Subject: Companion robot for children, request for a design

Hello,

We sell children's electronics and want a small companion robot with a screen for its face. It talks, looks at the child, waves its arms and drives about on hard floors and table tops indoors. It will be mid-priced: cost matters, but it must look and feel solid. We expect 20,000 a year.

The face is the 7 inch display we already buy, 165 x 100 x 3.5 mm, with its touch panel of 172 x 112 x 1.1 mm. Charging is by our 12 V adapter with a 3.5 x 1.35 mm barrel plug. Our service benches are set up for 7.4 V, so please keep to that. Average draw in play is 6 W, and we promise three hours.

With arms down and head straight it should fit in 250 mm width, 200 mm depth and 420 mm height, and weigh less than 1.8 kg. It should drive at 0.2 m/s, cross a 2 mm floor strip and never drive forward off a table. The head should turn 40 degrees each way and look up 30 degrees. The arms should rise at least 80 degrees. It must not topple on a 10 degree slope in any pose. A child needs somewhere at the back to take hold of it.

For safety, a 12 mm finger gauge must pass between head and body at every head position. The battery may be reached only with a tool, and its cover must hold when the robot falls on its wheels. Take 100 g as the shock on the battery.

The colours are orange and white. A contract plastics moulder will build it. They have no paint shop, and they assemble by hand with screwdrivers, so everything must be reachable that way.

Regards,
Product management

# The design

**What the screen and the slope decide**

The touch panel is 172 mm wide, so the head is the widest thing I can't shrink. The display's carrier reaches 84.3 mm from the middle. The side screws sit just outside it at 89.5 mm, and a wall and a curved side bring the bowl to 199 mm wide and 155 mm high. That head stands on a body 140 mm across, so the robot is top-heavy and the 10 degree slope becomes the hard requirement.

I take 1.6 kg as the mass, and estimate its centre at 151 mm above the floor and 33 mm behind the front axle. Both are to be measured.

Four wheels would give a wider base, but on an uneven floor one of them lifts, and it may be a driven one. Three always touch. I use two driven wheels in front and a caster behind, each in its own ball-shaped pod. The wheels stand 101 mm apart. The 250 mm width would allow pod centres 88 mm out, but the pods would then lie under the hands. From shoulder to pod surface there would be 132.7 − 36.3 = 96 mm, and the arm is 97.5 mm long. So the pods stay at 50.5 mm for now, with less stability than the slope asks.

**Driving, and stopping at an edge**

On a 10 degree climb each wheel needs 1.6 × 9.81 × sin 10° / 2 × 0.03 m = 0.041 N m, plus rolling drag. A 100:1 gearmotor gives 0.08 N m continuously and 0.3 N m at its peak. At 80 rpm the 60 mm tyre runs at 0.25 m/s.

From that speed, braking at 1 m/s² takes 0.25² / 2 = 31 mm, and some 3 mm more pass before the controller reacts. A sensor looking straight down beside the tyre would see the edge too late. I tilt the front sensors 45 degrees ahead, so they see the floor 37 mm in front of the axle and 6 mm outside the tyres.

The caster's skirt stands 4 mm above the floor, since at 2 mm its rear half might rub on a floor strip. Toward the front it rises at 12 degrees, to 7 mm, so that it can ride up a strip.

**A neck that passes a cable**

A servo straight under the neck would be the simplest way to turn the head, but it would sit where the cable has to rise. I put a micro servo beside the neck instead, driving a 36-tooth gear with an 18-tooth pinion. The neck turns on a hollow spigot with a 10.6 mm bore. One 4.4 mm harness of twelve cores passes through it, tied below and above both joints, with a bow in the knuckle as slack.

For the nod, suppose all of a 480 g head sat in the middle of the screen. At 5 degrees down that is 48 mm ahead of the tilt axis: 0.48 × 9.81 × 0.048 = 0.23 N m. A 0.45 N m mini servo may hold about a third of its stall torque continuously, 0.15 N m, so direct drive loses. An 18-tooth pinion on a sector of a 60-tooth gear multiplies it by 3.33 to 0.5 N m. The servo has a slip clutch, for the child who pushes the head.

One acetal core carries spigot, tilt bearings and sector. Two white halves could have done this work themselves, but the bending would then go through their seam, so they only cover the core. Two 6803 bearings hold the spigot. A wave washer preloads them with 40 N, and 40 × 9.85 mm = 0.39 N m must be exceeded before the head rocks, against the 0.23 N m above. The bridge that holds the bearings and the bracket that carries the tilt servo are PA6 with 30 % glass.

Under the chin I sink a shallow dish into the bowl. It keeps 12.5 mm over the body's dome even at the nod's end stop.

**Arms that a child will pull**

Each arm is driven directly by a micro servo: 0.1 N m continuous, 0.25 N m peak. A 50 g arm with its centre 50 mm out needs 0.025 N m. I don't let the servo's output carry the arm. A 12 mm acetal shaft runs in two split bearings between deck and bridge, and a hexagon keys the arm to it. The pan and arm servos have no end stop, so an arm forced round breaks nothing there.

**A body without paint**

At 20,000 a year every plastic piece that I design is injection moulded, most with walls of about 2 to 2.2 mm. Without a paint shop, each colour must be its own piece.

The body is 106 mm across at the floor and 140 mm above, so in one piece it could not leave its core. A tub with a separate dome would mould, but the shoulder holes would need slides, and the dome's neck hole could not pass over the 54 mm knuckle. I split the body front and rear instead. Shoulder and neck openings then fall on the seam, and both shells draw straight. Orange panels snap into recesses in the white shells and hide four of the five screws that close the body. The grip at the back is 64 × 39 mm and 32 mm deep, closed inside by a cup. In front, above the orange panel, the white shell has a ledge for the other hand, 75 mm wide and standing 17 mm out.

Shells, panels, pods and arms are ABS. The arm halves are welded, since screws would show. The caster's fork is PA6, its roller and bush acetal. Tyres are TPE moulded over their hubs.

**Three hours, and a fall**

Three hours at 6 W is 18 Wh. Two 18650 cells in series give 7.4 V × 2.6 Ah = 19.2 Wh. With every motor stalled on a low pack the draw is 1.8 + 2.1 + 2.3 = 6.2 A, so the fuse is 7 A.

The pack weighs 98 g, and at 100 g it presses on its door with 96 N. The screws are 84 mm apart and the load spreads over a 61 mm pad, so the middle sees 48 × 42 − 48 × 15.25 = 1,280 N mm. A plain 3 mm plate, 23 mm wide, would reach 37 MPa, close to ABS's yield of about 40. Two ribs 6 mm high bring it down to about 21 MPa.

**Putting it together by hand**

The base plate takes switch, charger board and motion board, and four screws from below hold the deck over them. Servos and bridge follow, then the finished head with its neck, whose gear and circlip go on from behind. The front shell and front pods go on while the back is open, so their leads can be plugged in. The rear shell closes the body, and the rear pod's lead is plugged in through the pod's own opening. Panels, arms and shoulder caps come next, the battery last. For service, panels and caps are prised off.

**Check against the brief**

- Size: met, 222 × 174 × 369 mm as drawn.
- Mass: 1.6 kg by estimate; to be weighed.
- Display, 12 V plug, 7.4 V: met.
- Talking and looking: a 40 mm speaker, two microphones and a 2 MP camera are drawn; sound and picture are to be tested.
- Three hours: 3.2 by calculation, to be tested. An ageing pack will use up that margin, so the two 18650 cells must be exchanged for ones of more than 2.6 Ah.
- Speed: met, 0.25 m/s, held to 0.2.
- Floor strip of 2 mm: the skirt's rear half clears it by 4 − 2 = 2 mm, and its nose by more; to be tested.
- Table edge: 37 mm of sight against 34 mm to stop; to be tested. The software must hold the speed to 0.2 m/s, which stops in 20 + 2 = 22 mm. The rear sensor guards only the caster, and only at low speed, so the software may reverse only over floor just crossed.
- Head and arms: met, 45 degrees each way, 35 up, arms 90.
- Slope of 10 degrees: missed. I estimate 11 to 12 degrees at rest, but 8.5 with the head fully up and turned, the arms back and the caster swung inward. A child can push it into that pose, so the front pods must move out with the arms, and the rear pod back as far as the measured centre of mass asks. Head down and arms level bring the centre (0.48 × 5 + 0.1 × 50) / 1.6 = 5 mm forward, which leaves 28 mm to the front axle, about 10.5 degrees. If measuring shows less than 10, the front pods must go forward too; the depth leaves 200 − 174 = 26 mm for both moves.
- Finger gauge: missed. It is 12.5 mm at the tightest by the nominal sizes, which leaves only 0.5 mm for play and tolerances. These have still to be added up, and the dish must go deeper by their sum. Beyond 0.2 mm its inside meets the bezel's lip, so the two must be worked out together; to be tested. The arms still close on the flank in a wedge. The force is 0.25 / 0.0975 = 2.6 N at the fingertip and more near the shoulder. The gap is 1 mm there, so below its ball and cap each arm must stand 12 mm further out for the gauge, which then has 1 mm to spare; to be tested. The ball stays in its socket, and at 97 + 12 = 109 mm from the middle the arm stays within the ball's 111 mm. But there it runs across the seat of the shoulder cap, so the arm's upper end, its weld and its pins have to be worked out anew.
- Hold at the back: met, but the centre of mass lies some 75 mm ahead of it, so the robot swings forward when lifted by it alone. The ledge on the chest takes the other hand, so that a child doesn't drop it. It lies some 59 mm ahead of the centre of mass and bears 15.7 × 75 / (75 + 59) = 8.8 N, so it is part of the white shell, as the orange panel only snaps in. In a fall on the face the ledge may strike first, which I have not proved; its root must be calculated for that blow and drop-tested before release.
- Battery: two screws, met; cover at about half its yield, met by calculation. I have not proved the caster for the same fall, and its 4 mm stem may bend. With the roller 6 mm off its axis, the stem has to be sized for that load, and made thicker if it yields.
- Colours without paint: met, but for small parts such as the grey cup inside the grip and the brown tyres, which the buyer has still to accept.
- Hand assembly: missed in part. The 72 thread-forming screws go in by hand, which is much labour at this price, but the arms need an ultrasonic welder, the neck's circlip needs pliers, and the neck bearings and the caster's pins need a press. I ask the buyer whether the moulder has these, or may buy arms, bridge and caster finished.
- Cost: not costed; moulds, bought parts and labour must be priced before release.
- Solid look and feel: not shown, to be judged on the first mouldings.

Without power the head may sink to its lower stop. The pods keep most of the floor's dirt out of the body, but nothing is sealed.

The model that follows still lacks the changes to arms, pods, dish and cells, and they hold up its release.

design.py (build123d, millimetres) builds the pieces and their assembly, and ends with product, the parts list, where each made piece names the folder of its shop programs. Its other words: bodies: what moves as one, the first standing still; joins: how the copies of a body hold; joints: a tree, each at 0 in the pose drawn; couples: gears, screws, belts and cables; rolls: how it runs on the floor; cables: drawn only; order: each copy with the way it comes from, and how far; show: about six seconds of the product at work; along: threaded on before the wire is fixed; in_place: wound, tied or threaded where it sits; yearly: how many are made in a year; spec: the ratings, loads, sizes and flows of such a product; drives: what moves each axis; tools: tool points with their payload. Part 1 of 3:

FILE: design.py
"""Companion robot with a screen head. It faces +y; its right hand is at +x."""

import math
from collections import namedtuple
from functools import cache

from build123d import *


# Mouldings
WALL = 2.2
DRAFT = 0.6  # degrees, on ribs, bosses and wells
SLOPE = math.tan(math.radians(DRAFT))
WINDOW_LEAN = 5  # degrees, on the edges of an opening in a wall that runs along the draw
FLOOR = 2.2  # under a screw's head
CORNER, ROOT = 0.9, 0.6  # inside radii between walls, and at the roots of ribs and bosses
Screw = namedtuple("Screw", "d head pilot clear boss well")
SMALL = Screw(2.2, 4.2, 1.75, 2.5, 4.6, 4.7)  # thread-forming screws for plastics
LARGE = Screw(2.6, 4.9, 2.05, 2.9, 5.4, 6.0)
HOOK_T, BARB, NOTCH, HOOK_NOSE = 2.0, 0.8, 4.0, 3.3  # snap hooks
X, Y, Z = Vector(1, 0, 0), Vector(0, 1, 0), Vector(0, 0, 1)
SIDES = (1, -1)

# Torso
TORSO_R, DOME_Z = 70, 135.5
FLOOR_R, FLOOR_Z, CREASE_Z = 53, 13, 43.5
SEAM, LAP = 0.4, 1.8
PANEL_PROUD, RECESS = 0.3, 1.8
LINED = RECESS + 2  # the shell's inside behind a panel
PANEL_TOP, PANEL_LOW = 171.5, 52
ARCH = [(42, 60), (40.3, 74), (37.5, 88), (33.7, 101), (28.4, 112.5), (22.5, 121), (13, 128), (0, 131)]  # y, z
PANEL_HOOKS, PANEL_CATCH, PANEL_HOOK_W = [(37, 92), (37, 150)], 44, 8  # x, z; y
GRIP = [(9, 158), (18, 152.3), (26.5, 143.2), (31.7, 133), (29.4, 126.8), (19, 123)]  # x, z
GRIP_TOP, GRIP_LOW, GRIP_LIP = 159.7, 120.7, 1.2
CUP_AT, CUP_R = Vector(0, -74.5, 138), 37
CUP_EAR, CUP_EAR_ANGLE, CUP_EAR_Y = 43, -28, -50
RESET_Z, RESET_D = 75.7, 3.2
DOME_SCREW = Vector(-29.7, -27, 180.2)
SHELL_X, SHELL_LOW_Z, SHELL_HIGH_Z, EAR_T = 48, 78, 135, 2.4  # shell screws
SPEAKER_AT, SPEAKER_D, SPEAKER_H, CLAMP_X = Vector(0, 59.5, 114), 40, 13, 28
RANGER_AT, RANGER_EAR, RANGER_EAR_T = Vector(0, 56.5, 82), 18.5, 1.5  # for a Sharp GP2Y0A21
RANGER_BODY, RANGER_NOSE = (29.5, 13), (29.5, 8.4)
JACK_AT, JACK_EAR = Vector(0, 60, 48), 10
CHEST_LEDGE_AT, CHEST_LEDGE_R = Vector(0, 40, 172.9), 37.5  # a disc that stands out of the shell above the panel

# Pods, wheels and caster
POD_R, POD_Z, POD_FLAT, POD_CAP = 36.3, 32, 27.3, 25.2
POD_X, POD_Y, REAR_POD_Y = 50.5, 41.5, -60
POD_CENTRES = [Vector(POD_X, POD_Y, POD_Z), Vector(-POD_X, POD_Y, POD_Z), Vector(0, REAR_POD_Y, POD_Z)]
POD_MOUTH, POD_HOOK_Y, POD_HOOK_W = 24.2, 19.5, 12
CAP_CATCH = 9  # from a cap's rim to its barbs
FRONT_POD_SCREWS = [(11.8, 12, 18), (-25, 8, -10)]
REAR_POD_SCREWS = [(14, -14, 20), (-14, -14, 20)]
FRONT_TAB = [(-38.5, -7.5), (-20.5, -32)]  # screws from below
REAR_TAB = [(20, 33.5), (-20, 33.5)]
TAB_TOP, TAB_SEAT, TAB_LOW = -19.3, -22, -22.9
WHEEL_R, WHEEL_W, RIM_R = 30, 12, 27
AXLE, AXLE_Y = WHEEL_R - POD_Z, 2  # from the pod's centre
GEARBOX_X, GEARBOX_T, GEARBOX_W, MOTOR_RISE = -8, 11, 22, 14
MOTOR_EARS = (-14.5, 28)  # above the axle
SHAFT_D, SHAFT_FLATS, SHAFT_END = 5.4, 3.7, 2
# The front edge sensors see the floor 37 ahead of the axle and 6 outside the tyres; from 0.25 m/s at 1 m/s2 the robot stops in 34
FRONT_EYE, FRONT_EYE_SLANT, REAR_EYE = Vector(12, 21.5, -8.5), 45, Vector(0, -24.7, -8)  # their screws; degrees ahead of plumb
EYE_W, EYE_T, EYE_HEAD, EYE_DROP, EYE_SILL = 7, 1.2, 5.2, 12, -23.8
DUCT_Z, DUCT_HALF, LEAD_HOLE_D = 29, 8, 10.5  # ways for their leads
ROLLER_R, ROLLER_W, TRAIL, ROLLER_PIN, ROLLER_PIN_L = 10.5, 9.5, 6, 3, 16
FORK_R, FORK_LOW, FORK_TOP, FORK_BOSS = 16.5, 4, 28, 31
FORK_GAP, FORK_CHEEK, PRESS = ROLLER_W / 2 + 0.3, 7.6, 0.05  # a knurl adds 0.15 to each press fit
NOSE_Y, NOSE_RISE = 2, 12  # ahead of the stem, where the skirt starts to rise; degrees
STEM_D, STEM_CLIP_Z, CASTER_BUSH_Z, CASTER_BUSH_H = 4, 44.2, 31.8, 12.2
CASTER_RIBS, CASTER_BUSH_D = (34.4, 41.4), 8

# Base plate and frame
BASE_R, BASE_TOP, LEDGE_R = 51, FLOOR_Z + WALL, 49
BAY_Y, BAY_L, BAY_W, BAY_TOP = -8.5, 69.8, 19.7, 55
PACK = (69, 19, 38)
DOOR_X, DOOR_T, DOOR_SUNK, DOOR_RIB, DOOR_EAR, PAD_T = 42, 3, 2, 6, 14, 3
DOOR_Z = FLOOR_Z + DOOR_SUNK - DOOR_T
SWITCH_Y = 33
POSTS = [(13, 15), (-13, 15), (32, -29.2), (-32, -29.2)]
BOARD_T, MOTION_Z, MOTION_FRONT, MOTION_REAR, MOTION_HALF = 1.6, 72.4, 30, -64, 40
MOTION_PLUGS = {"left eye": (-31, 25), "left motor": (-18, 25), "ranger": (-5, 25), "power": (5, 25), "right motor": (18, 25), "right eye": (31, 25),
                "left arm": (-30, 10), "pan": (-30, 3), "right arm": (-30, -4), "head": (-10, -24), "speaker": (-15, -33), "rear eye": (10, -35),
                "charge state": (-33, 18)}
CHARGER_AT, CHARGER_SIZE, CHARGER_HOLES = Vector(-10, BAY_Y, 61), (56, 28), [(-24, -8), (24, 8)]
CHARGER_PLUGS = {"socket": (-14, 14), "switch": (5, 14), "out": (14.5, 14), "pack": (28, -4.5), "charge state": (-22.5, 14)}
PLUG_PEG, PLUG_PEG_D = 4.6, 3  # from the mouth of a Micro-Fit socket
NANO_PITCH, NANO_ROW, NANO_PEG, NANO_PEG_D = 2.5, 10.4, 3.2, 1.7  # pins and pegs from the mouth of a Nano-Fit socket
PACK_PLUG, PACK_PLUG_AT = (10.5, 6.5, 24), Vector(0, 7, 27)
DECK_Z, DECK_TOP, DECK_RIB = 147, 149.2, 15
CABLE_D, DECK_TIE = 4.4, Vector(0, -5.6, 135)
BRIDGE_Z, BRIDGE_HALF, ARCH_X, ARCH_Z = 164.2, 19, 21, 185
ARCH_LEAN, FIN_Y = 3, -15.7  # degrees, at the arch's open ends, where the mould's halves shut; the middle of the dome screw's fin
BRIDGE_SCREWS = [(sx * 49, sy * 14.5) for sx in SIDES for sy in SIDES]
SADDLES, BRIDGE_END = (48.4, 55.3), 56.3  # both end 1 short of an arm's hub, clear of the stubs of the gates
DECK_END, THRUST_W = 57, 9  # a pad under the shaft, where the hub's gate never comes, keeps the arm's end play
TOWER_TOP, TOWER_D = 200, 31
BEARING_BORE, BEARING_D, BEARING_W, INNER_RING = 17, 26, 5, 19.9  # 6803
BEARINGS_Z, CRUSH = (ARCH_Z, TOWER_TOP - BEARING_W), 0.08  # how far the seats' ribs stand into a bearing

# Servos and gears
Servo = namedtuple("Servo", "length width height offset flange holes cap")
MICRO = Servo(22.8, 12.2, 24, 5.9, 16, 27.8, 28.5)
MINI = Servo(32, 16, 28, 8, 18, 38, 30)
FLANGE_T, SPLINE_H, SOCKET = 2.5, 4, 3.7
SPLINE_D, SPLINE_ROOT, SPLINE_TEETH = 4.8, 4.3, 20  # the 20-tooth output of a micro servo
MODULE, PINION_TEETH, PAN_TEETH, TILT_TEETH, SECTOR_TEETH, GEAR_W = 1, 18, 36, 60, 10, 6
PAN_Y = MODULE * (PAN_TEETH + PINION_TEETH) / 2
TILT_RISE = MODULE * (TILT_TEETH + PINION_TEETH) / 2
PAN_GEAR_Z = DECK_TOP + MICRO.cap + SPLINE_H - SOCKET
PAN_RANGE, ARM_BACK, ARM_FORWARD = 45, 20, 90
TILT_DOWN, TILT_UP = 5, 35
NOD_STOP, FINGER_ROOM = TILT_DOWN + 1, 12.5  # degrees; between chin and dome at that stop
OVERRUN, PAN_LUG, PAN_LUG_R, PAN_GROOVE = 2, 10, 23, (11, 14.5)  # degrees from the pan's range to its stop; half the gear's lug and its reach; the gear's coring

# Arms, about the shoulder ball's centre
SHOULDER_X, SHOULDER_Z, BALL_R, BALL_CAP = 85, 158, 26, 17.5
ARM_IN, ARM_OUT, ARM_HALF, WRIST, PALM, HAND_END = -13.7, 12, 18, -70, -3, -79.5
PALM_CROWN = 0.06
THUMB_OUT, THUMB_HALF, THUMB_END = -7.2, 9.5, -78.5
BALL_MOUTH, BALL_HOOK_Y, BALL_HOOK_W = 17.2, 11, 8
HUB_IN, HUB_OUT, HUB_D, HEX, JOURNAL_D = -27.7, -20.8, 18.5, 12.4, 12
HEX_LEAN = 1  # degrees; the socket leans by its play on the shaft, so that the arm hangs plumb and clear of the flank
ARM_PINS, WELD_RIDGE = [(0, -34), (4, -76)], 0.4
ARM_SERVO_X = 17.5
ARM_SHAFT_X = ARM_SERVO_X + MICRO.cap + SPLINE_H - SOCKET

# Neck, about the tilt axis
TILT_Z, KNUCKLE_R, KNUCKLE_HALF, NECK_R, NECK_BLEND = 233, 27, 17, 14.75, 6
NECK_SHOULDER, SPIGOT_D, SPIGOT_FLATS, SPIGOT_BORE, SPIGOT_END = 201, BEARING_BORE - 0.02, 15, 10.6, 174
CLIP_D, CLIP_T = 16.2, 1  # groove and thickness of a DIN 471 circlip for 17
PIN_D, PIN_L, STOP_R = 5, 45, 16  # tilt pin and stop pin
PIN_CLIP, PIN_CLIP_T = 4, 0.7  # DIN 6799
CORE_GAP, CORE_HALF, CORE_HUB = 6.6, 10, 14.5  # cheeks of the neck's core
NECK_SCREWS = [(2.4, -9, s * 6.8) for s in SIDES]
CHEEK_IN, CHEEK_OUT, BRACKET_Y = 17.2, 21, -14
PIN_HEAD_X = -CHEEK_OUT - 0.15
PIN_GROOVE = 0.05 - 2 * PIN_HEAD_X
BRACKET_FOOT, BRACKET_TOP, TOP_SLEEVE = [(29, 17), (-29, 17)], [(8, 64), (-8, 64)], 12  # screws
SERVO_BOSS, HEAD_TIE = 1.9, Vector(0, BRACKET_Y + 2.5 + CABLE_D / 2, 56)
TILT_SERVO_X = CHEEK_OUT + SERVO_BOSS + MINI.flange + FLANGE_T
SECTOR_X = TILT_SERVO_X - MINI.cap - SPLINE_H + SOCKET - GEAR_W

# Head, about the middle of the bowl's rim
HEAD_AT = Vector(0, 39, 291.5)
HEAD_A, HEAD_B, HEAD_DEPTH, HEAD_WALL = 99.5, 77.5, 82.5, 2
HEAD_FULL, HEAD_FLAT_TOP = (2.6, 2.2), (4.6, 2.8)  # fullness in plan and side; squareness at rim and pole
NAPE = 0.5  # added fullness round the knuckle
HEAD_SCREWS = [(sx * x, z) for x, z in ((57.6, 58.5), (89.5, -9.3), (46.8, -63.4)) for sx in SIDES]
HEAD_SCREW_Y, NOTCH_GAP = -10, 0.7
CHIN_GAP = 0.5  # the notch is wider in front, to clear the stem in a nod
BEZEL_T, BEZEL_BACK = 4, 1.2
GLASS, DISPLAY, WINDOW = (172, 112, 1.1), (165, 100, 3.5), (157, 90)  # 7 inch panel
GASKET_T, SQUEEZED = 1.5, 1  # foam
DISPLAY_Y = BEZEL_BACK - SQUEEZED - DISPLAY[2]
CARRIER_T, CARRIER_SCREWS = 2, [(sx * 36, sz * 56) for sx in SIDES for sz in SIDES]
CAMERA_Z, MIC_X, ANTENNA_Z, ANTENNA_L = 65, 20, -65, 25
USB_AT, KEY_AT, PORT_EAR = Vector(-27, -3.7, -66), Vector(27, -3.7, -66), 9  # service socket and power key
USB_NOSE, KEY_D = (7.9, 2.9), 6
MAIN_AT, MAIN_SIZE, MAIN_T = Vector(0, -11, 17), (104, 70), 1.2
MAIN_HOLES = [(sx * 48, sy * 31) for sx in SIDES for sy in SIDES]
MAIN_PLUGS = {"display": (-1, -35), "touch": (-20, -35), "camera": (19, -35), "left microphone": (-36, 35), "right microphone": (-28, 35),
              "antenna": (26, -7), "head": (-36.5, -16), "tilt servo": (42, -24), "usb": (-28.5, 13.5), "power key": (30, 22)}
FLAT_CABLE_Z, TOUCH_TAIL = -27, (-20, -53.8)  # ways through carrier and bezel


# Shapes that the pieces are built from


def box(x0, x1, y0, y1, z0, z1):
    x0, x1, y0, y1, z0, z1 = *sorted((x0, x1)), *sorted((y0, y1)), *sorted((z0, z1))
    return Solid.make_box(x1 - x0, y1 - y0, z1 - z0, Plane((x0, y0, z0)))


def pad(x0, x1, y0, y1, z0, z1, tip, draft=DRAFT):
    """A drafted rib or pocket: it has these sizes at the end that tip points to, and grows toward the other."""
    size, tip = Vector(abs(x1 - x0), abs(y1 - y0), abs(z1 - z0)), Vector(tip)
    across = X if abs(tip.X) < 0.5 else Y
    third = across.cross(-tip)
    w, length, h = (abs(size.dot(way)) for way in (across, tip, third))
    corner = Vector(x0 + x1, y0 + y1, z0 + z1) / 2 + tip * length / 2 - across * w / 2 - third * h / 2
    g = math.tan(math.radians(draft)) * length
    return Solid.make_wedge(w, length, h, -g, -g, w + g, h + g, Plane(corner, across, third))


def turned(profile, at=(0, 0, 0), way=Z):
    """A solid of revolution through (radius, height) points."""
    face = Face(Wire.make_polygon([(r, 0, h) for r, h in profile]))
    return Solid.revolve(face, 360, Axis.Z).moved(Plane(at, z_dir=way).location)


def rod(d, length, at, way):
    return Solid.make_cylinder(d / 2, length, Plane(at, z_dir=way))


def peg(d, length, at, way):
    """A drafted pin or hole, d across at its tip."""
    return Solid.make_cone(d / 2, d / 2 + SLOPE * length, length, Plane(at, z_dir=way))


@cache
def unit_ball(r):
    return Solid.make_sphere(r)


def ball(r, at=(0, 0, 0), pole=Z, seam=X):
    return unit_ball(r).moved(Plane(at, seam, pole).location)


def slab(points, way):
    return Solid.extrude(Face(Wire.make_polygon(points)), Vector(way))


def tapered(points, length, way, taper=DRAFT):
    """A drafted prism that narrows from its outline."""
    face = Face(Wire.make_polygon(points))
    if face.normal_at().dot(way) < 0:
        face = Face(Wire.make_polygon(points[::-1]))
    return Solid.extrude_taper(face, way * length, taper)


def rounded(w, h, r, length, at, way, x_dir=X, taper=0):
    face = Face.make_rect(w, h, Plane(at, x_dir, way))
    face = face.fillet_2d(r, face.vertices())
    return Solid.extrude_taper(face, way * length, taper) if taper else Solid.extrude(face, way * length)


def half_space(y, side):
    return box(-150, 150, y, side * 150, -150, 250)


def keel(z):
    """What lies under a floor that is drafted up from the seam at y = 0."""
    return slab([(-80, -80, z + 80 * SLOPE), (-80, 0, z), (-80, 80, z + 80 * SLOPE), (-80, 80, z - 10), (-80, -80, z - 10)], X * 160)


def cut(*tools):
    add(list(tools), mode=Mode.SUBTRACT)


def within(solid, room):
    return solid if room is None else solid & room


def round_inside(piece, r, where=lambda p: True):
    """Rounds the sharp inside corners of the piece that is being built, those whose middle passes the test."""
    beside, corners = {}, []
    for face in piece.faces():
        for edge in face.edges():
            beside.setdefault(edge, []).append(face)
    for edge, faces in beside.items():
        if len(faces) == 2 and where(middle := edge @ 0.5):
            a, b = (face.normal_at(middle) for face in faces)
            if a.cross(b).dot(edge % 0.5) < -0.2:
                corners.append(edge)
    fillet(corners, r)


def screw_boss(tip, way, length, screw, depth, room=None):
    """A boss from its tip toward the wall, with a pilot hole that has a lead-in."""
    add(within(peg(screw.boss, length, tip, way), room))
    r = screw.pilot / 2 + 0.03
    cut(turned([(0, -0.1), (r + 0.4, -0.1), (r, 0.3), (r - SLOPE * depth, depth), (0, depth)], tip, way))


def screw_well(tip, way, length, screw, room=None, wall=1.5):
    """A tube from its tip out to the skin, with a floor for the screw's head."""
    add(within(peg(screw.well + 2 * wall, length, tip, way), room))
    cut(peg(screw.well, length, Vector(tip) + way * FLOOR, way), rod(screw.clear, FLOOR + 1, Vector(tip) - way * 0.5, way))


def hook_notch(width, reach):
    """The relief behind a barb, whose 45 degree back lets go when the cover is prised.
    A hook's origin is on its catch; +z runs to its root, and its barb faces +x."""
    corners = [(-BARB, 0), (0.1, -BARB - 0.1), (reach, -BARB - 0.1), (reach, NOTCH), (-BARB, NOTCH)]
    return slab([(x, -width / 2 - 1, z) for x, z in corners], Y * (width + 2))


def hook(length, width):
    lead_in = slab([(0.2, -width, -BARB), (-1.1, -width, -HOOK_NOSE - 0.1), (0.2, -width, -HOOK_NOSE - 0.1)], Y * 2 * width)
    return pad(-HOOK_T, 0, -width / 2, width / 2, -HOOK_NOSE, length, -Z) - lead_in


def gear_outline(teeth, count=None, plane=Plane.XY):
    """Involute teeth of 20 degrees, the first one on +x; with count, a sector of so many teeth, centred on +x."""
    pitch = MODULE * teeth / 2
    base, tip, root = pitch * math.cos(math.radians(20)), pitch + MODULE, pitch - 1.25 * MODULE
    involute = lambda r: math.tan(math.acos(base / r)) - math.acos(base / r)
    half = lambda r: (math.pi * MODULE / 2 - 0.12) / (2 * pitch) + involute(pitch) - involute(max(r, base))
    at = lambda r, a: plane.from_local_coords((r * math.cos(a), r * math.sin(a), 0))
    low, step, edges = max(base, root), 2 * math.pi / teeth, []
    middles = [(k - ((count - 1) / 2 if count else 0)) * step for k in range(count or teeth)]
    for a in middles:
        for s in SIDES:
            edges.append(Edge.make_three_point_arc(*(at(r, a + s * half(r)) for r in (low, (low + tip) / 2, tip))))
            if low > root:
                edges.append(Edge.make_line(at(root, a + s * half(low)), at(low, a + s * half(low))))
        edges.append(Edge.make_line(at(tip, a - half(tip)), at(tip, a + half(tip))))
        if not count or a < middles[-1]:
            edges.append(Edge.make_line(at(root, a + half(low)), at(root, a + step - half(low))))
    if count:
        corners = [at(root, middles[-1] + half(low)), at(root, count * step / 2), at(0, 0), at(root, -count * step / 2), at(root, middles[0] - half(low))]
        edges += [Edge.make_line(a, b) for a, b in zip(corners, corners[1:])]
    return Face(Wire.combine(edges)[0])


def ring_sector(r0, r1, z0, z1, middle, half):
    """Part of a drafted ring that narrows downward, half degrees to each side of the direction middle."""
    lean = SLOPE * (z1 - z0)
    face = Face(Wire.make_polygon([(r0 + lean, 0, z0), (r1 - lean, 0, z0), (r1, 0, z1), (r0, 0, z1)]))
    return Solid.revolve(face, 2 * half, Axis.Z).rotate(Axis.Z, middle - half)


def pin_profile(d, length):
    """Radius and height of a headed pin, from under its head."""
    r, head, high = d / 2, d / 2 + 0.3 * d, 0.32 * d
    return [(0, -high), (head - 0.3, -high), (head, 0.3 - high), (head, 0), (r, 0), (r, length - 0.4), (r - 0.4, length), (0, length)]


def two_flats(d, flats, z0, z1):
    return rod(d, z1 - z0, (0, 0, z0), Z) & box(-flats / 2, flats / 2, -d, d, z0 - 1, z1 + 1)


# Skins


@cache
def torso(inset=0):
    """Cone, drum and dome, less inset all round."""
    r, lean = TORSO_R - inset, (TORSO_R - FLOOR_R) / (CREASE_Z - FLOOR_Z)
    side, low = inset * math.hypot(1, lean), FLOOR_Z - 1 - abs(inset)
    corners = [(0, 0, DOME_Z + r), (0, 0, low), (FLOOR_R - side + lean * (low - FLOOR_Z), 0, low), (r, 0, CREASE_Z + (side - inset) / lean), (r, 0, DOME_Z)]
    dome = Edge.make_three_point_arc(corners[-1], (r * math.sqrt(0.5), 0, DOME_Z + r * math.sqrt(0.5)), corners[0])
    return Solid.revolve(Face(Wire([*(Edge.make_line(a, b) for a, b in zip(corners, corners[1:])), dome])), 360, Axis.Z)


@cache
def panel_zone(grow=0):
    """What an orange panel covers of the torso's front."""
    arch = [Vector(-90, y - grow * y / ARCH[0][0], z - grow) for y, z in ARCH]
    far = TORSO_R + 2
    corners = [arch[-1], arch[-1] - Y * 3, (-90, -3, PANEL_TOP + grow), (-90, far, PANEL_TOP + grow + far * SLOPE), (-90, far, PANEL_LOW - grow), arch[0]]
    return Solid.extrude(Face(Wire([Edge.make_spline(arch), *(Edge.make_line(a, b) for a, b in zip(corners, corners[1:]))])), X * 180)


def grip_prism(grow, *ends):
    """The grip's outline, which opens outward by 1.5 degrees."""
    points = [Vector(x, 0, z - CUP_AT.Z) for x, z in [(0, GRIP_TOP), *GRIP, (0, GRIP_LOW), *((-x, z) for x, z in GRIP[::-1])]]
    section = lambda y: [Vector(0, y, CUP_AT.Z) + p + p.normalized() * (grow - 0.026 * (y + TORSO_R - LINED)) for p in points]
    return Solid.make_loft([Wire([Edge.make_spline(section(y), periodic=True)]) for y in ends], ruled=True)


def pod_clearances(gap=0.3):
    return [ball(POD_R + gap, at, Z, Vector(at.X, at.Y, 0).normalized()) for at in POD_CENTRES]


def shoulder_clearances():
    return [ball(BALL_R + 0.7, (s * SHOULDER_X, 0, SHOULDER_Z), Z, X * s) for s in SIDES]


@cache
def pod_ball(inset=0):
    """A pod: a ball whose underside is cut flat, with a rounded edge."""
    r, low = POD_R - inset, inset - POD_FLAT
    rim = Vector(math.sqrt(r * r - low * low), 0, low)
    face = Face(Wire([Edge.make_line((0, 0, r), (0, 0, low)), Edge.make_line((0, 0, low), rim), Edge.make_three_point_arc(rim, (r, 0, 0), (0, 0, r))]))
    return Solid.revolve(face.fillet_2d(4 - inset, [face.vertices().sort_by_distance(rim)[0]]), 360, Axis.Z) - keel(low + 0.1)


def head_section(y, inset=0, depth=0):
    """The head's outline at a share of its depth: straight at the sides, arched above and below."""
    half = lambda size, full: (size - inset) * math.sqrt(1 - depth**full) * (1 - 0.015 * depth)
    power, points = HEAD_FLAT_TOP[0] + (HEAD_FLAT_TOP[1] - HEAD_FLAT_TOP[0]) * depth**2, []
    for k in range(32):
        c, s, r = math.sin(k * math.pi / 16), math.cos(k * math.pi / 16), 1
        for _ in range(40):
            r /= ((r * c) ** 2 + abs(r * s) ** power) ** (1 / 3)
        points.append(Vector(half(HEAD_A, HEAD_FULL[0]) * r * c, y, half(HEAD_B, HEAD_FULL[1] + NAPE * depth * min(s, 0) ** 16) * r * s))
    return Wire([Edge.make_spline(points, periodic=True, parameters=list(range(33)))])


@cache
def head(inset=0):
    """The bowl, less inset all round; an inset one runs out past the rim."""
    depths = [math.sin(math.radians(a)) for a in (*range(0, 85, 7), 88.5)]
    past = inset / 4
    return Solid.make_loft([head_section(past - (HEAD_DEPTH - inset + past) * d, inset, d) for d in depths])


def limb_section(x0, x1, half, r0, r1, z, crown=SLOPE):
    """Half of a rounded section across the arm, drafted from the seam; crown is the slope of its inner face."""
    face = Face(Wire.make_polygon([(x0, 0, z), (x1, 0, z), (x1 - half * SLOPE, half, z), (x0 + half * crown, half, z)]))
    for corner, r in (((x0, half, z), r0), ((x1, half, z), r1)):
        face = face.fillet_2d(r, [face.vertices().sort_by_distance(corner)[0]])
    return face


def finger(x0, x1, half, r0, r1, top, end, crown=SLOPE):
    """A straight length with a round tip."""
    face = limb_section(x0, x1, half, r0, r1, end, crown)
    return Solid.extrude(face, Z * (top - end)) + Solid.revolve(face, 90, Axis((0, 0, end), -X))


@cache
def arm(inset=0):
    """The front half of a right arm: ball, sleeve, hand and thumb."""
    i = inset
    sleeve = Solid.extrude(limb_section(ARM_IN + i, ARM_OUT - i, ARM_HALF - i, 9 - i, 11 - i, WRIST + i), Z * (-10 - WRIST - i))
    sleeve -= slab([(-20, -1, WRIST + i - 0.05), (-20, 20, WRIST + i + 1.6), (-20, 20, WRIST - 2), (-20, -1, WRIST - 2)], X * 40)
    hand = finger(PALM + i, ARM_OUT - i, ARM_HALF - i, 2.6 - i, 11 - i, WRIST + 6, HAND_END, PALM_CROWN)
    thumb = finger(ARM_IN + i + 0.1, THUMB_OUT - i, THUMB_HALF - i, 2.9 - i, 2.9 - i, WRIST + 6, THUMB_END)
    seat = HUB_OUT + (40 - HUB_D / 2) * SLOPE if i else -40
    shoulder = ball(BALL_R - i, pole=X, seam=-Y) & pad(seat, 40, 0, 40, -40, 40, Y)
    return shoulder + sleeve + hand + thumb


@cache
def neck(inset=0):
    """Knuckle and stem, about the tilt axis; the stem runs out past its shoulder."""
    r, stem, blend = KNUCKLE_R - inset, NECK_R - inset, NECK_BLEND + inset
    centre = Vector(stem + blend, 0, -math.sqrt((r + blend) ** 2 - (stem + blend) ** 2))
    waist, start = centre - X * blend, centre.normalized() * r
    end = NECK_SHOULDER - TILT_Z - 1 - inset
    corners = [waist, (stem, 0, end), (0, 0, end), (0, 0, r)]
    arcs = [Edge.make_three_point_arc((0, 0, r), (r, 0, 0), start), Edge.make_three_point_arc(start, centre + ((start + waist) / 2 - centre).normalized() * blend, waist)]
    whole = Solid.revolve(Face(Wire([*arcs, *(Edge.make_line(a, b) for a, b in zip(corners, corners[1:]))])), 360, Axis.Z)
    half, lean = KNUCKLE_HALF - inset, 40 * SLOPE
    return whole & slab([(half, 0, -70), (half - lean, 40, -70), (lean - half, 40, -70), (-half, 0, -70), (lean - half, -40, -70), (half - lean, -40, -70)], Z * 110)


# Torso


def panel_hook_places():
    return [Plane((s * x, PANEL_CATCH, z), X * s, Y).location for x, z in PANEL_HOOKS for s in SIDES]


@cache
def shell_half():
    """What both shells share, built as the front one."""
    with BuildPart() as shell:
        add(torso() - torso(WALL))
        add((torso(WALL - 0.6) - torso(LINED)) & panel_zone(WALL))
        cut((torso(-2) - torso(RECESS)) & panel_zone(SEAM))
        # Ledge over the base plate's edge
        add(turned([(LEDGE_R, BASE_TOP + 0.3), (FLOOR_R, BASE_TOP + 0.1), (FLOOR_R + 1.6, BASE_TOP + 2.4), (LEDGE_R, BASE_TOP + 2)]))
        cut(keel(FLOOR_Z), half_space(SEAM / 2, -1))
        # Catches for the panel's hooks
        w = PANEL_HOOK_W / 2
        for place in panel_hook_places():
            add(pad(0.1 - BARB, 1.6, -w - 1.5, w + 1.5, 0.05, 20, -Z).moved(place) & torso(RECESS + 1))
            cut(pad(-HOOK_T - 1.3, 0.1 - BARB, -w - 0.3, w + 0.3, 0, 22, -Z).moved(place), pad(-1.5, 0.35, -w - 0.3, w + 0.3, NOTCH - 1.4, 22, -Z).moved(place))
    return shell.part


def neck_and_shoulder_openings():
    cut(rod(2 * NECK_R + 1, 20, (0, 0, NECK_SHOULDER - 8), Z), *shoulder_clearances())
    cut(rod(HUB_D + 1.5, 2 * TORSO_R, (-TORSO_R, 0, SHOULDER_Z), X))


def shell_screw_tips(side):
    return [Vector(s * SHELL_X, side * y, z) for y, z in ((0, SHELL_LOW_Z), (EAR_T / 2 + 0.1, SHELL_HIGH_Z)) for s in SIDES]


def cup_ears():
    angle = math.radians(CUP_EAR_ANGLE)
    return [Vector(s * CUP_EAR * math.cos(angle), CUP_EAR_Y, CUP_AT.Z + CUP_EAR * math.sin(angle)) for s in SIDES]


def ranger_window(gap):
    return rounded(RANGER_NOSE[0] + gap, RANGER_NOSE[1] + gap, 0.8, 12, RANGER_AT + Y * 5, Y)


def make_front_shell():
    room = torso(RECESS + 1)
    with BuildPart() as shell:
        add(shell_half())
        # Tongue of the lapped seam
        add(((torso(WALL / 2 + 0.1) - torso(WALL)) & box(-80, 80, -LAP, 1, BASE_TOP + 4, 210)) - panel_zone(WALL))
        # Bosses for the shell screws, cored out behind the panel
        for tip in shell_screw_tips(1):
            add(peg(LARGE.well + 2.4, 50, tip + Y * 8, Y) & room)
            cut(peg(LARGE.well - 0.6, 50, tip + Y * 10, Y))
            screw_boss(tip, Y, 9, LARGE, 10)
        # Speaker seat
        add(peg(SPEAKER_D + 3.4, 14, SPEAKER_AT - Y * 2.5, Y) & room)
        cut(peg(SPEAKER_D + 0.3, 6, SPEAKER_AT + Y * SQUEEZED, -Y), peg(SPEAKER_D - 4, 14, SPEAKER_AT, Y))
        for s in SIDES:
            screw_boss(SPEAKER_AT + Vector(s * CLAMP_X, -SPEAKER_H, 0), Y, 20, SMALL, 17, room)
            screw_boss(RANGER_AT + X * s * RANGER_EAR, Y, 12, LARGE, 7.2, room)
            screw_boss(JACK_AT + X * s * JACK_EAR, Y, 12, SMALL, 7, torso(WALL / 2))
        lining = torso(LINED).shell()
        round_inside(shell, ROOT, lambda p: PANEL_LOW < p.Z < PANEL_HOOKS[1][1] - 6 and abs(p.Z - PANEL_HOOKS[0][1]) > 6 and p.Y > 30 and lining.distance_to(p) < 0.01)
        cut(ranger_window(0.8), rod(6.5, 12, JACK_AT + Y * 3, Y))
        neck_and_shoulder_openings()
        cut(*pod_clearances()[:2])
        # Ledge for the hand that doesn't hold the grip
        r = CHEST_LEDGE_R
        add(turned([(0, 0), (r - 1, 0.3), (r, 1.3), (r, 1.9), (r - 1, 2.9), (0, 3.2)], CHEST_LEDGE_AT) - torso(WALL / 2))
    return shell.part


def make_rear_shell():
    room = torso(RECESS + 1)
    with BuildPart() as shell:
        add(shell_half().rotate(Axis.Z, 180))
        # Rebate of the lapped seam
        cut((torso(WALL / 2) & box(-80, 80, -LAP - 0.2, 1, BASE_TOP + 3.7, 210)) - panel_zone(WALL - 0.3))
        for tip in shell_screw_tips(-1):
            screw_well(tip, -Y, 58, LARGE, room)
        screw_well(DOME_SCREW, -Y, 25, SMALL, torso(WALL / 2))
        for tip in cup_ears():
            screw_well(tip, -Y, 12, SMALL, room)
        cut(grip_prism(2.2, -80, -54), rod(RESET_D, 12, (0, -TORSO_R - 2, RESET_Z), Y))
        neck_and_shoulder_openings()
        cut(pod_clearances()[2])
    return shell.part


@cache
def panel():
    """What both orange panels share, built as the chest."""
    with BuildPart() as cover:
        add((torso(-PANEL_PROUD) - torso(RECESS - 0.05)) & panel_zone())
        cut(half_space(SEAM / 2, -1), *shoulder_clearances(), rod(HUB_D + 1.5, 2 * TORSO_R, (-TORSO_R, 0, SHOULDER_Z), X))
        for place in panel_hook_places():
            add((hook(20, PANEL_HOOK_W) - hook_notch(PANEL_HOOK_W, 2)).moved(place) & torso(0.8))
    return cover.part


def make_chest_panel():
    with BuildPart() as cover:
        add(panel())
        cut(*pod_clearances()[:2], ranger_window(0.5))
        # Speaker holes in two rings
        spots = [(0, 0), *((r, k * 360 / n) for r, n in ((6.5, 6), (13, 12)) for k in range(n))]
        cut(*(rod(2.4, 10, SPEAKER_AT + Y * 4 + Vector(r, 0, 0).rotate(Axis.Y, a), Y) for r, a in spots))
    return cover.part


def make_back_panel():
    with BuildPart() as cover:
        add(panel().rotate(Axis.Z, 180))
        add(grip_prism(1.7, -80, -50) & (torso(0.8) - torso(LINED - 0.1)))  # collar that lines the grip
        cut(grip_prism(0, -81, -49))
        skin = torso(-PANEL_PROUD).shell()
        fillet([edge for edge in cover.edges(Select.LAST) if abs(edge.center().X) < 40 and edge.center().Z > GRIP_LOW - 1 and skin.distance_to(edge @ 0.5) < 0.01], GRIP_LIP)
        cut(pod_clearances()[2], rod(RESET_D, 12, (0, -TORSO_R - 2, RESET_Z), Y))
    return cover.part


def make_grip_cup():
    with BuildPart() as cup:
        add(ball(CUP_R + 2, CUP_AT, Y, Z))
        for s, tip in zip(SIDES, cup_ears()):
            place = Plane(CUP_AT, Vector(tip.X, 0, tip.Z - CUP_AT.Z), Y).location
            add(pad(20, CUP_EAR, -1, 1, 5, CUP_EAR_Y + 7 - CUP_AT.Y, Z).moved(place))
            cut(peg(SMALL.well + 3.6, 20, tip, -Y))
            add(turned([(0, 0), (SMALL.boss / 2 + 0.2, 0), (SMALL.boss / 2, 7.5), (0, 7.5)], tip, Y))
            cut(peg(SMALL.pilot - 0.1, 7, tip + Y * 6.5, -Y))
        cut(ball(CUP_R, CUP_AT, Y, Z), box(-20, 20, -80, 0, 0, CUP_AT.Z - CUP_R - 0.8))
        add(torso(LINED + 0.05), mode=Mode.INTERSECT)
    return cup.part


def make_speaker_clamp():
    with BuildPart() as clamp:
        with BuildSketch():
            SlotCenterToCenter(2 * CLAMP_X, 10)
            Circle(13.5)
        extrude(amount=-FLOOR, taper=2)
        add(turned([(11.3, 0), (12.9, 0), (12.8, 2), (11.7, 2)]))
        with Locations(*((s * CLAMP_X, 0) for s in SIDES)):
            Hole(SMALL.clear / 2)
    return clamp.part


# Frame


def tab_screws():
    """Where the pods' tabs meet the base plate: x, y and the tab's height there."""
    front = [(s * (POD_X + x), POD_Y + y, POD_Z + TAB_TOP - abs(y) * SLOPE) for s in SIDES for x, y in FRONT_TAB]
    return [Vector(p) for p in front + [(x, REAR_POD_Y + y, POD_Z + TAB_TOP - y * SLOPE) for x, y in REAR_TAB]]


def door_outline(grow, high):
    """Over the pack, the screws and the plug's pocket."""
    plates = [(BAY_L + 4, BAY_W + 3.4, 2.5, 0), (2 * DOOR_X + 7.4, DOOR_EAR, 3.6, 0), (PACK_PLUG[0] + 5, 12, 2.5, PACK_PLUG_AT.Y - BAY_Y)]
    return [rounded(w + 2 * grow, h + 2 * grow, r + grow, high, Y * y, Z) for w, h, r, y in plates]


def make_base_plate():
    bay = lambda g: (-BAY_L / 2 - g, BAY_L / 2 + g, BAY_Y - BAY_W / 2 - g, BAY_Y + BAY_W / 2 + g)
    pocket = lambda g: (-PACK_PLUG[0] / 2 - g, PACK_PLUG[0] / 2 + g, PACK_PLUG_AT.Y - PACK_PLUG[1] / 2 - g, PACK_PLUG_AT.Y + PACK_PLUG[1] / 2 + g)
    low, seat, plinth, roof = FLOOR_Z + 1, FLOOR_Z + DOOR_SUNK, FLOOR_Z + DOOR_SUNK + 2, BAY_TOP + WALL
    post_x, post_y = POSTS[0]
    with BuildPart() as base:
        add(torso(WALL + 0.15) & rod(2 * BASE_R, WALL, Z * FLOOR_Z, Z))
        cut(*pod_clearances())
        # Plinth over the door's recess
        over_pack, over_screws = door_outline(1.8, plinth - low)[0], door_outline(1.4, plinth - low)[1]
        add([*(solid.moved(Location((0, BAY_Y, low))) for solid in (over_pack, over_screws)), box(-post_x, post_x, BAY_Y, post_y + 0.6, low, plinth)])
        # Battery bay and, behind a wall, the pocket of its plug; both open below, the pocket above too, with webs to the posts
        walls = pad(*bay(2), low, roof, Z)
        add([walls.fillet(CORNER + 2, walls.edges().group_by(Axis.Z)[1]), pad(*pocket(2.4), low, roof, Z)])
        add([pad(x - 0.8, x + 0.8, y, BAY_Y, low, BAY_TOP - 1, Z) for x, y in POSTS])
        add(pad(-post_x, post_x, pocket(0.8)[3], pocket(2.4)[3], low, roof, Z))
        # Hollow posts: four screws from below free the motion board and the whole upper frame
        for x, y in POSTS:
            screw_well((x, y, MOTION_Z), -Z, MOTION_Z - low, LARGE._replace(well=5.6))
        round_inside(base, CORNER, lambda p: low < p.Z < BAY_TOP - 2)
        cut(pad(*bay(0), FLOOR_Z - 1, BAY_TOP, Z), pad(*pocket(0.4), FLOOR_Z - 1, roof + 0.1, Z))
        round_inside(base, CORNER, lambda p: plinth < p.Z < BAY_TOP - 2 or abs(p.Z - BAY_TOP) < 0.01)
        for s in SIDES:
            add(pad(s * (BAY_L / 2 + 1), s * (DOOR_X - 2), BAY_Y - 0.8, BAY_Y + 0.8, FLOOR_Z + 3, FLOOR_Z + 9.5, Z))
            screw_boss((s * DOOR_X, BAY_Y, FLOOR_Z + 10), -Z, 7, LARGE, 10)
        for p in tab_screws():
            screw_boss((p.X, p.Y, FLOOR_Z + 8), -Z, FLOOR_Z + 8 - p.Z - 0.03, LARGE, 9.5)
        round_inside(base, ROOT, lambda p: low < p.Z < plinth + 4)
        cut(*(solid.moved(Location((0, BAY_Y, FLOOR_Z - 1))) for solid in door_outline(0.25, DOOR_SUNK + 1)))
        round_inside(base, 0.4, lambda p: abs(p.Z - seat) < 0.01)
        cut(pad(-3, 3, BAY_Y, PACK_PLUG_AT.Y, FLOOR_Z - 1, PACK_PLUG_AT.Z - 2, Z))
        for hole in CHARGER_HOLES:
            screw_boss(CHARGER_AT + hole, -Z, CHARGER_AT.Z - BAY_TOP - 1, SMALL, 5.3)
        cut(box(-6.45, 6.45, SWITCH_Y - 9.6, SWITCH_Y + 9.6, FLOOR_Z - 1, BASE_TOP + 1))  # for a 21 x 15 rocker switch
    return base.part


def make_battery_door():
    """A channel: its ribs rise beside the pack's round underside, and it bears the pack at 100 g."""
    with BuildPart() as door:
        add(door_outline(0, DOOR_T))
        add([pad(0.5 - BAY_L / 2, BAY_L / 2 - 0.5, s * (BAY_W / 2 - 1.5), s * BAY_W / 2, DOOR_T - 0.5, DOOR_T + DOOR_RIB, Z) for s in SIDES])
        with Locations(*((s * DOOR_X, 0) for s in SIDES)):
            Hole(LARGE.clear / 2)
    return door.part


def servo_holes(servo):
    """The flange's holes, from the output."""
    return [servo.length / 2 - servo.offset + s * servo.holes / 2 for s in SIDES]


def shoulder_bore():
    return rod(JOURNAL_D + 0.35, 2 * TORSO_R, (-TORSO_R, 0, SHOULDER_Z), X)


def make_deck():
    def outline(inset, z):
        right = [(26 - inset / 2, 38 - inset), (DECK_END - inset, 19 - inset / 2), (DECK_END - inset, -19 + inset / 2), (41 - inset / 2, -35 + inset)]
        return [(x, y, z) for x, y in right + [(-x, y) for x, y in right[::-1]]]

    low, flange = SHOULDER_Z - MICRO.width / 2, ARM_SERVO_X + MICRO.flange
    front, rear = MICRO.offset + 0.2, MICRO.offset - MICRO.length - 0.2
    feet = [Vector(x, y, MOTION_Z + BOARD_T) for x, y in POSTS]
    with BuildPart() as deck:
        add(tapered(outline(0, DECK_TOP), 7, -Z))
        cut(tapered(outline(1.8, DECK_TOP - 8), 8 - WALL, Z))
        # Ribs from the bridge's bosses to the legs
        deep, shallow = DECK_Z - DECK_RIB, DECK_TOP - 5.5
        belly = slab([(s * x, -40, z) for s in SIDES for x, z in [(35, deep - 1), (42.5, shallow), (56, shallow), (56, DECK_TOP)][::s]], Y * 80)
        add([pad(-56, 56, y - 0.8, y + 0.8, deep, DECK_Z + 1, -Z) & belly for _, y in BRIDGE_SCREWS[:2]])
        add([pad(x - 0.8, x + 0.8, y, POSTS[0][1], deep + 1.5, DECK_Z + 1, -Z) for x, y in POSTS[2:]])
        add([peg(9.2, DECK_TOP - foot.Z - 8.5, foot + Z * 8, Z) for foot in feet])
        round_inside(deck, CORNER, lambda p: p.Z > DECK_TOP - 6.9 or p.Y > -33)
        for foot in feet:
            cut(peg(5.8, DECK_TOP - foot.Z, foot + Z * 10, Z))
            screw_boss(foot, Z, 9, LARGE._replace(boss=6.4), 10.2)
        for s in SIDES:
            # Ear between the shells' bosses
            add(pad(s * (SHELL_X - 4.8), s * (SHELL_X + 4.8), 0.05 - EAR_T / 2, EAR_T / 2 - 0.05, SHELL_HIGH_Z - 5.5, DECK_Z + 1, -Z))
            cut(rod(LARGE.clear, 6, (s * SHELL_X, -3, SHELL_HIGH_Z), Y))
            # Cradle of the shoulder servo, with slots for its flange
            for x0, x1 in ((24, flange - 0.2), (flange + FLANGE_T + 0.2, 41)):
                add([pad(s * x0, s * x1, y, y + way * 1.6, DECK_TOP - 1, SHOULDER_Z + 4, Z) for y, way in ((front, 1), (rear, -1))])
            add([pad(s * x, s * (x + 1.6), rear - 0.5, front + 0.5, DECK_TOP - 1, low - 0.02, Z) for x in (25, 38.5)])
            add([pad(s * (x - 1), s * (x + 0.9), -9, 9, DECK_TOP - 0.3, SHOULDER_Z, Z) for x in SADDLES])
        for x, y in BRIDGE_SCREWS:
            screw_boss((x, y, BRIDGE_Z), -Z, BRIDGE_Z - DECK_TOP + 1, LARGE, 15)
        round_inside(deck, ROOT, lambda p: min(abs(p.Z - z) for z in (DECK_TOP, DECK_Z, feet[0].Z + 8)) < 0.01)
        add([pad(s * SADDLES[1], s * (DECK_END - 0.05), -THRUST_W / 2, THRUST_W / 2, DECK_TOP - 0.3, low + 1, Z) for s in SIDES])
        cut(shoulder_bore() & box(45, 60, -10, 10, 150, 170), shoulder_bore() & box(-45, -60, -10, 10, 150, 170))
        # Way for the cables, and a tongue to tie the harness to
        cut(rod(16, 4, (0, 0, DECK_Z - 1), Z))
        add(pad(-2.4, 2.4, DECK_TIE.Y - CABLE_D / 2 - 2.45, DECK_TIE.Y - CABLE_D / 2 - 0.15, DECK_TIE.Z - 5, DECK_TOP, -Z))
        # Pillars of the pan servo
        for x in servo_holes(MICRO):
            screw_boss((x, PAN_Y, DECK_TOP + MICRO.flange), -Z, MICRO.flange + 1, SMALL._replace(boss=4.4), 15)
    return deck.part


def bridge_plan():
    """The outline of plate and arch, which leans in from the plate's underside."""
    right = [(50, BRIDGE_HALF), (BRIDGE_END, 11), (BRIDGE_END, -11), (50, -BRIDGE_HALF)]
    return tapered([(x, y, BRIDGE_Z) for x, y in right + [(-x, y) for x, y in right[::-1]]], TOWER_TOP - BRIDGE_Z, Z, ARCH_LEAN)


def make_bridge():
    top, roof = BRIDGE_Z + WALL, ARCH_Z + WALL
    r, low, high = BEARING_D / 2 + 0.12, BEARINGS_Z[0] + BEARING_W, BEARINGS_Z[1]
    with BuildPart() as bridge:
        add((box(-60, 60, -25, 25, BRIDGE_Z, top) + pad(-ARCH_X - WALL, ARCH_X + WALL, -25, 25, top - 1, roof, Z)) & bridge_plan())
        cut(pad(-ARCH_X, ARCH_X, -25, 25, BRIDGE_Z - 1, ARCH_Z, Z))
        # Tower with four gussets, and two buttresses on each side
        add(peg(TOWER_D, TOWER_TOP - ARCH_Z - 1, (0, 0, TOWER_TOP), -Z))
        gusset = slab([(r + 1, -2, ARCH_Z + 1), (22, -2, ARCH_Z + 1), (22, -2, ARCH_Z + 4), (r + 1, -2, TOWER_TOP - 1)], Y * 4) & pad(0, 30, -0.8, 0.8, ARCH_Z, TOWER_TOP, Z)
        add([gusset.rotate(Axis.Z, 45 + 90 * k) for k in range(4)])
        for s in SIDES:
            buttress = slab([(s * x, -20, z) for x, z in ((ARCH_X + 1, top - 1), (54, top - 1), (54, top + 3), (ARCH_X + 1, ARCH_Z + 1.5))], Y * 40)
            add([buttress & pad(-60, 60, y - 0.8, y + 0.8, top - 1, ARCH_Z + 2, Z) for y in (-10, 10)])
        # Fin for the dome's screw
        add(pad(DOME_SCREW.X - 4.5, -ARCH_X - 1, FIN_Y - 1, FIN_Y + 1, top - 1, DOME_SCREW.Z + 4.5, Z))
        round_inside(bridge, CORNER)
        # A bearing is pressed in from each end, up to the shoulder between them, and held by eight crush ribs
        cut(turned([(0, ARCH_Z - 0.1), (r + 0.5, ARCH_Z - 0.1), (r, ARCH_Z + 0.4), (r, low), (r - 1.25, low), (r - 1.15, high), (r, high),
                    (r, TOWER_TOP - 0.4), (r + 0.5, TOWER_TOP + 0.1), (0, TOWER_TOP + 0.1)]))
        rib = [(0, -0.5), (0.6, -0.5), (0.6, BEARING_W - 1.5), (0.15, BEARING_W - 0.6), (0, BEARING_W - 0.6)]
        add([turned(rib, (BEARING_D / 2 - CRUSH + 0.6, 0, z), way).rotate(Axis.Z, 22.5 + 45 * k) for z, way in ((low, -Z), (high, Z)) for k in range(8)])
        # Two stops for the pan gear's lug
        add([ring_sector(MODULE * PAN_TEETH / 2 + 1.6, 25.3, PAN_GEAR_Z + GEAR_W / 2, ARCH_Z + 0.5, s * (PAN_RANGE + OVERRUN + PAN_LUG + 4) - 90, 4) for s in SIDES])
        add([pad(s * (x - 1), s * (x + 0.8), -9, 9, SHOULDER_Z, BRIDGE_Z + 0.5, -Z) for s in SIDES for x in SADDLES])
        cut(shoulder_bore())
        cut(*(rod(LARGE.clear, 4, (x, y, BRIDGE_Z - 1), Z) for x, y in BRIDGE_SCREWS))
        screw_boss(DOME_SCREW, Y, FIN_Y - DOME_SCREW.Y, SMALL, 10)
    return bridge.part


# Gears


def spline(play, z0, z1):
    """A servo's toothed output, or with play the socket for it."""
    step, tip, root = 360 / SPLINE_TEETH, (SPLINE_D + play) / 2, (SPLINE_ROOT + play) / 2
    tooth = [(root, -0.4), (tip, -0.1), (tip, 0.1), (root, 0.4)]
    return slab([Vector(r, 0, z0).rotate(Axis.Z, (k + share) * step) for k in range(SPLINE_TEETH) for r, share in tooth], Z * (z1 - z0))

def spline_socket(z):
    lead_in = turned([(0, z - 0.1), (SPLINE_D / 2 + 0.2, z - 0.1), (SPLINE_D / 2 - 0.5, z + 0.6), (0, z + 0.6)])
    return spline(0.04, z - 0.05, z + SOCKET) + lead_in


def make_pinion():
    with BuildPart() as gear:
        extrude(gear_outline(PINION_TEETH), GEAR_W, dir=Z)
        cut(turned([(4.3, WALL), (5.9, WALL), (6, GEAR_W + 1), (4.2, GEAR_W + 1)]), spline_socket(0), rod(2.3, GEAR_W + 2, -Z, Z))
    return gear.part


def make_pan_gear():
    with BuildPart() as gear:
        extrude(gear_outline(PAN_TEETH, plane=Plane(Vector(), Y, Z)), GEAR_W, dir=Z)
        add(ring_sector(PAN_GROOVE[1] + 1, PAN_LUG_R, GEAR_W - 2.5, GEAR_W, -90, PAN_LUG))
        cut(*(ring_sector(*PAN_GROOVE, WALL, GEAR_W + 1, 45 + 90 * k, 40) for k in range(4)))
        cut(two_flats(SPIGOT_D + 0.08, SPIGOT_FLATS + 0.06, -1, GEAR_W + 1))
    return gear.part


# Neck


def core_hollow():
    """The bore, which passes the harness's plug, and the gap between the cheeks."""
    end, key, floor = SPIGOT_END - TILT_Z, PAN_GEAR_Z + GEAR_W - TILT_Z, NECK_SHOULDER - TILT_Z + 3.5
    bore, gap = SPIGOT_BORE / 2, pad(-CORE_GAP, CORE_GAP, -60, 60, floor, 80, -Z)
    way = turned([(0, end - 1), (bore, end - 1), (bore + 0.15, key + 1), (CORE_GAP - 0.7, key + 3), (CORE_GAP - 0.4, floor + 1), (0, floor + 1)])
    return way + (gap & (peg(18.6, 9, Z * floor, Z) + box(-20, 20, -70, 70, floor + 7.5, 90)))


def make_neck_core():
    """Spigot, clevis and tilt sector in one; it takes all that loads the head"""
    end, gear, shoulder = SPIGOT_END - TILT_Z, PAN_GEAR_Z - TILT_Z, NECK_SHOULDER - TILT_Z
    r, flange, rim = SPIGOT_D / 2, NECK_R - WALL - 0.25, MODULE * TILT_TEETH / 2 - 3.8
    seat, step = TOWER_TOP - TILT_Z, INNER_RING / 2 - 0.1
    with BuildPart() as core:
        # The spigot slides into both bearings; the wave washer draws the step under the flange down on the upper inner ring, so that it cannot rock
        add(turned([(0, end + 0.3), (r - 0.9, end), (r, end + 0.9), (r, seat), (step, seat), (step, shoulder),
                    (flange, shoulder + 0.3), (flange, shoulder + 2.6), (0, shoulder + 3.2)]))
        outline = [(-16, shoulder + 1), (13.5, shoulder + 1), (13.5, 15), (8, 21.6), (-8, 21.6), (-16, 15)]
        add([tapered([(0, y, z) for y, z in outline], CORE_HALF, X * s) & neck(WALL + 0.15) for s in SIDES])
        add([peg(PIN_D + 4, CORE_HUB - CORE_HALF + 1, X * s * CORE_HUB, -X * s) for s in SIDES])
        middle = Z.rotate(Axis.X, (TILT_UP - TILT_DOWN) / 2)
        teeth = Solid.extrude(gear_outline(TILT_TEETH, SECTOR_TEETH, Plane(X * (CORE_GAP - 1), middle, X)), X * (SECTOR_X + GEAR_W - CORE_GAP + 1))
        add(teeth - turned([(0, CORE_HALF - 0.2), (rim - 0.1, CORE_HALF - 0.2), (rim, 20), (0, 20)], way=X))
        cut(core_hollow())
        # The clip's groove and flats for the pan gear
        cut(*(pad(0, s * 12, -12, 12, gear - CLIP_T, gear + 0.1, -X * s) - rod(CLIP_D, 20, Z * end, Z) for s in SIDES))
        cut(*(pad(s * SPIGOT_FLATS / 2, s * 12, -12, 12, end - 1, gear + GEAR_W + 0.4, -X * s) for s in SIDES))
        # The tilt pin's bearings, and slots whose ends catch the stop pin one degree past the range
        with BuildSketch(Plane.YZ):
            Circle(PIN_D / 2 + 0.06)
            with BuildLine() as way:
                CenterArc((0, 0), STOP_R, 90 - TILT_DOWN, TILT_DOWN + TILT_UP)
            SlotArc(way.line.edge(), PIN_D + 0.55)
        extrude(amount=NECK_R, both=True, mode=Mode.SUBTRACT)
    return core.part


def neck_half(side):
    """A cover round the core; the two meet in a seam at the sides"""
    with BuildPart() as half:
        add(neck() - neck(WALL))
        cut(half_space(0, -side), keel(NECK_SHOULDER - TILT_Z + 0.4))
        round_inside(half, CORNER)
        # Openings for the pins, the sector and the harness
        stop_pin, sector = (5, 10) if side > 0 else (12.4, 19.6)
        cut(rod(PIN_D + 0.4, PIN_L, X * -PIN_L / 2, X), pad(-20, 20, -side, side * stop_pin, STOP_R - 6, 30, Y * side, WINDOW_LEAN))
        cut(pad(-CORE_GAP, SECTOR_X + GEAR_W + 0.2, -side, side * sector, 14, 30, Y * side))
    return half.part


def make_neck_front():
    with BuildPart() as half:
        add(neck_half(1))
        for tip in NECK_SCREWS:
            screw_well(tip, Y, 40, SMALL, neck(WALL / 2), 1.3)
        round_inside(half, ROOT, lambda p: p.Y > KNUCKLE_HALF)
    return half.part


def make_neck_rear():
    with BuildPart() as half:
        add(neck_half(-1))
        for tip in NECK_SCREWS:
            screw_boss(tip, -Y, 20, SMALL, 15, neck(WALL / 2))
        round_inside(half, ROOT, lambda p: p.Y < -KNUCKLE_HALF and p.Z < KNUCKLE_HALF - 5 and p.length < KNUCKLE_R - WALL + 0.01)
    return half.part


def make_tilt_pin():
    """One is the tilt axis, the other its stop"""
    with BuildPart() as pin:
        add(turned(pin_profile(PIN_D, PIN_L)))
        cut(turned([(PIN_CLIP / 2, PIN_GROOVE), (PIN_D, PIN_GROOVE), (PIN_D, PIN_GROOVE + PIN_CLIP_T + 0.05), (PIN_CLIP / 2, PIN_GROOVE + PIN_CLIP_T + 0.05)]))
    return pin.part


def tilt_pin_holes(side, reach):
    """The pins slide into both cheeks, and head and clip keep them there."""
    r, mouth = PIN_D / 2 + 0.03, CHEEK_OUT - 0.3
    profile = [(0, CHEEK_IN - 0.5), (r, CHEEK_IN - 0.5), (r, mouth), (r + 0.5, mouth + 0.5), (r + 0.5, reach), (0, reach)]
    return [turned(profile, Z * z, X * side) for z in (0, STOP_R)]


def tilt_servo_seat(reach):
    low, high = (TILT_RISE + h for h in servo_holes(MINI)[::-1])
    return box(CHEEK_OUT, reach, -MINI.width / 2 - 0.4, 6, low - 3.5, high + 6)


def make_tilt_bracket():
    low, high = TILT_RISE - MINI.offset - 0.2, TILT_RISE - MINI.offset + MINI.length + 0.2
    back, top, window, edge = BRACKET_Y + 1, high + 7, -MINI.width / 2 - 0.2, CHEEK_OUT + SERVO_BOSS + 0.3
    eye = [(5.5 * math.cos(math.radians(a)), 5.5 * math.sin(math.radians(a))) for a in (205, 270, 360)]
    uppers = {1: [(5, low - 0.2), (window, low), (window, high), (5, high + 0.2), (5, top - 0.3), (back, top)], -1: [(5, 30), (back + 4, top - 0.3), (back, top)]}
    with BuildPart() as bracket:
        right = [(CHEEK_IN + 0.6, 36), (CHEEK_IN + 0.6, 12), (34, 12), (34, 22), (edge, 32), (edge, top + 0.3)]
        outline = right + [(-x, z) for x, z in right[::-1]]
        add(slab([(x, BRACKET_Y, z) for x, z in outline], Y * 2.4))
        for s in SIDES:
            corners = [Vector(s * 15, y, z) for y, z in [eye[2], *uppers[s], (back, 13), eye[0]]]
            edges = [*(Edge.make_line(a, b) for a, b in zip(corners, corners[1:])), Edge.make_three_point_arc(*((s * 15, y, z) for y, z in eye))]
            add(Solid.extrude(Face(Wire(edges)), X * s * 10) & pad(s * (CHEEK_IN + 0.15), s * (CHEEK_OUT + 0.05), back, 6, -10, 80, Y))
        cut(tilt_servo_seat(30), *tilt_pin_holes(1, 30), *tilt_pin_holes(-1, 30))
        for h in servo_holes(MINI):
            add(peg(SMALL.boss, SERVO_BOSS + 0.5, (CHEEK_OUT + SERVO_BOSS, 0, TILT_RISE + h), -X))
            cut(rod(SMALL.pilot, 10, (CHEEK_IN - 1, 0, TILT_RISE + h), X))
        # Slots for the harness's tie
        cut(*(box(s * 2.45, s * 3.95, BRACKET_Y - 1, BRACKET_Y + 3, HEAD_TIE.Z - 1.6, HEAD_TIE.Z + 1.6) for s in SIDES))
        cut(*(rod(LARGE.clear, 4, (x, BRACKET_Y - 1, z), Y) for x, z in BRACKET_FOOT + BRACKET_TOP))
    return bracket.part


# Head


def make_head_bowl():
    room, axis = head(HEAD_WALL / 2), Z * TILT_Z - HEAD_AT
    with BuildPart() as bowl:
        add(head() - head(HEAD_WALL))
        for x, z in HEAD_SCREWS:
            # A rib ties each well to the wall
            outward = Vector(x, 0, 0) if abs(x) > 80 else Vector(x / 3, 0, z)
            add(pad(0, 20, -0.6, 0.6, -45, -1, Z).moved(Plane((x, HEAD_SCREW_Y, z), outward, Y).location) & room)
            screw_well((x, HEAD_SCREW_Y, z), -Y, 50, SMALL._replace(well=4.5), room)
        # Bosses for the tilt bracket, the tall ones with a clear sleeve before the thread
        for x, z in BRACKET_FOOT:
            screw_boss(axis + Vector(x, BRACKET_Y, z), -Y, 35, LARGE._replace(boss=5), 9, room)
        for x, z in BRACKET_TOP:
            thread = axis + Vector(x, BRACKET_Y - TOP_SLEEVE, z)
            add(peg(5.6, 35, thread + Y * TOP_SLEEVE, -Y) & room)
            cut(peg(LARGE.clear, TOP_SLEEVE + 1, thread, Y), peg(LARGE.pilot - 0.2, 14, thread - Y * 13, Y))
        # A shallow dish under the chin leaves a finger its room over the dome in a nod
        dome = axis + (Z * (DOME_Z - TILT_Z)).rotate(Axis.X, NOD_STOP)
        add(ball(TORSO_R + FINGER_ROOM + HEAD_WALL - 0.2, dome, X, -Z) & room & half_space(0, -1))
        cut(ball(TORSO_R + FINGER_ROOM, dome, X, -Z))
        half = KNUCKLE_HALF + NOTCH_GAP
        cut(ball(KNUCKLE_R + NOTCH_GAP + CHIN_GAP, axis + Y * CHIN_GAP, X, Y) & pad(-half, half, axis.Y - 30, axis.Y + 30, axis.Z - 30, axis.Z + 30, -Y))
    return bowl.part


def port_ears():
    return [at + X * s * PORT_EAR for at in (USB_AT, KEY_AT) for s in SIDES]
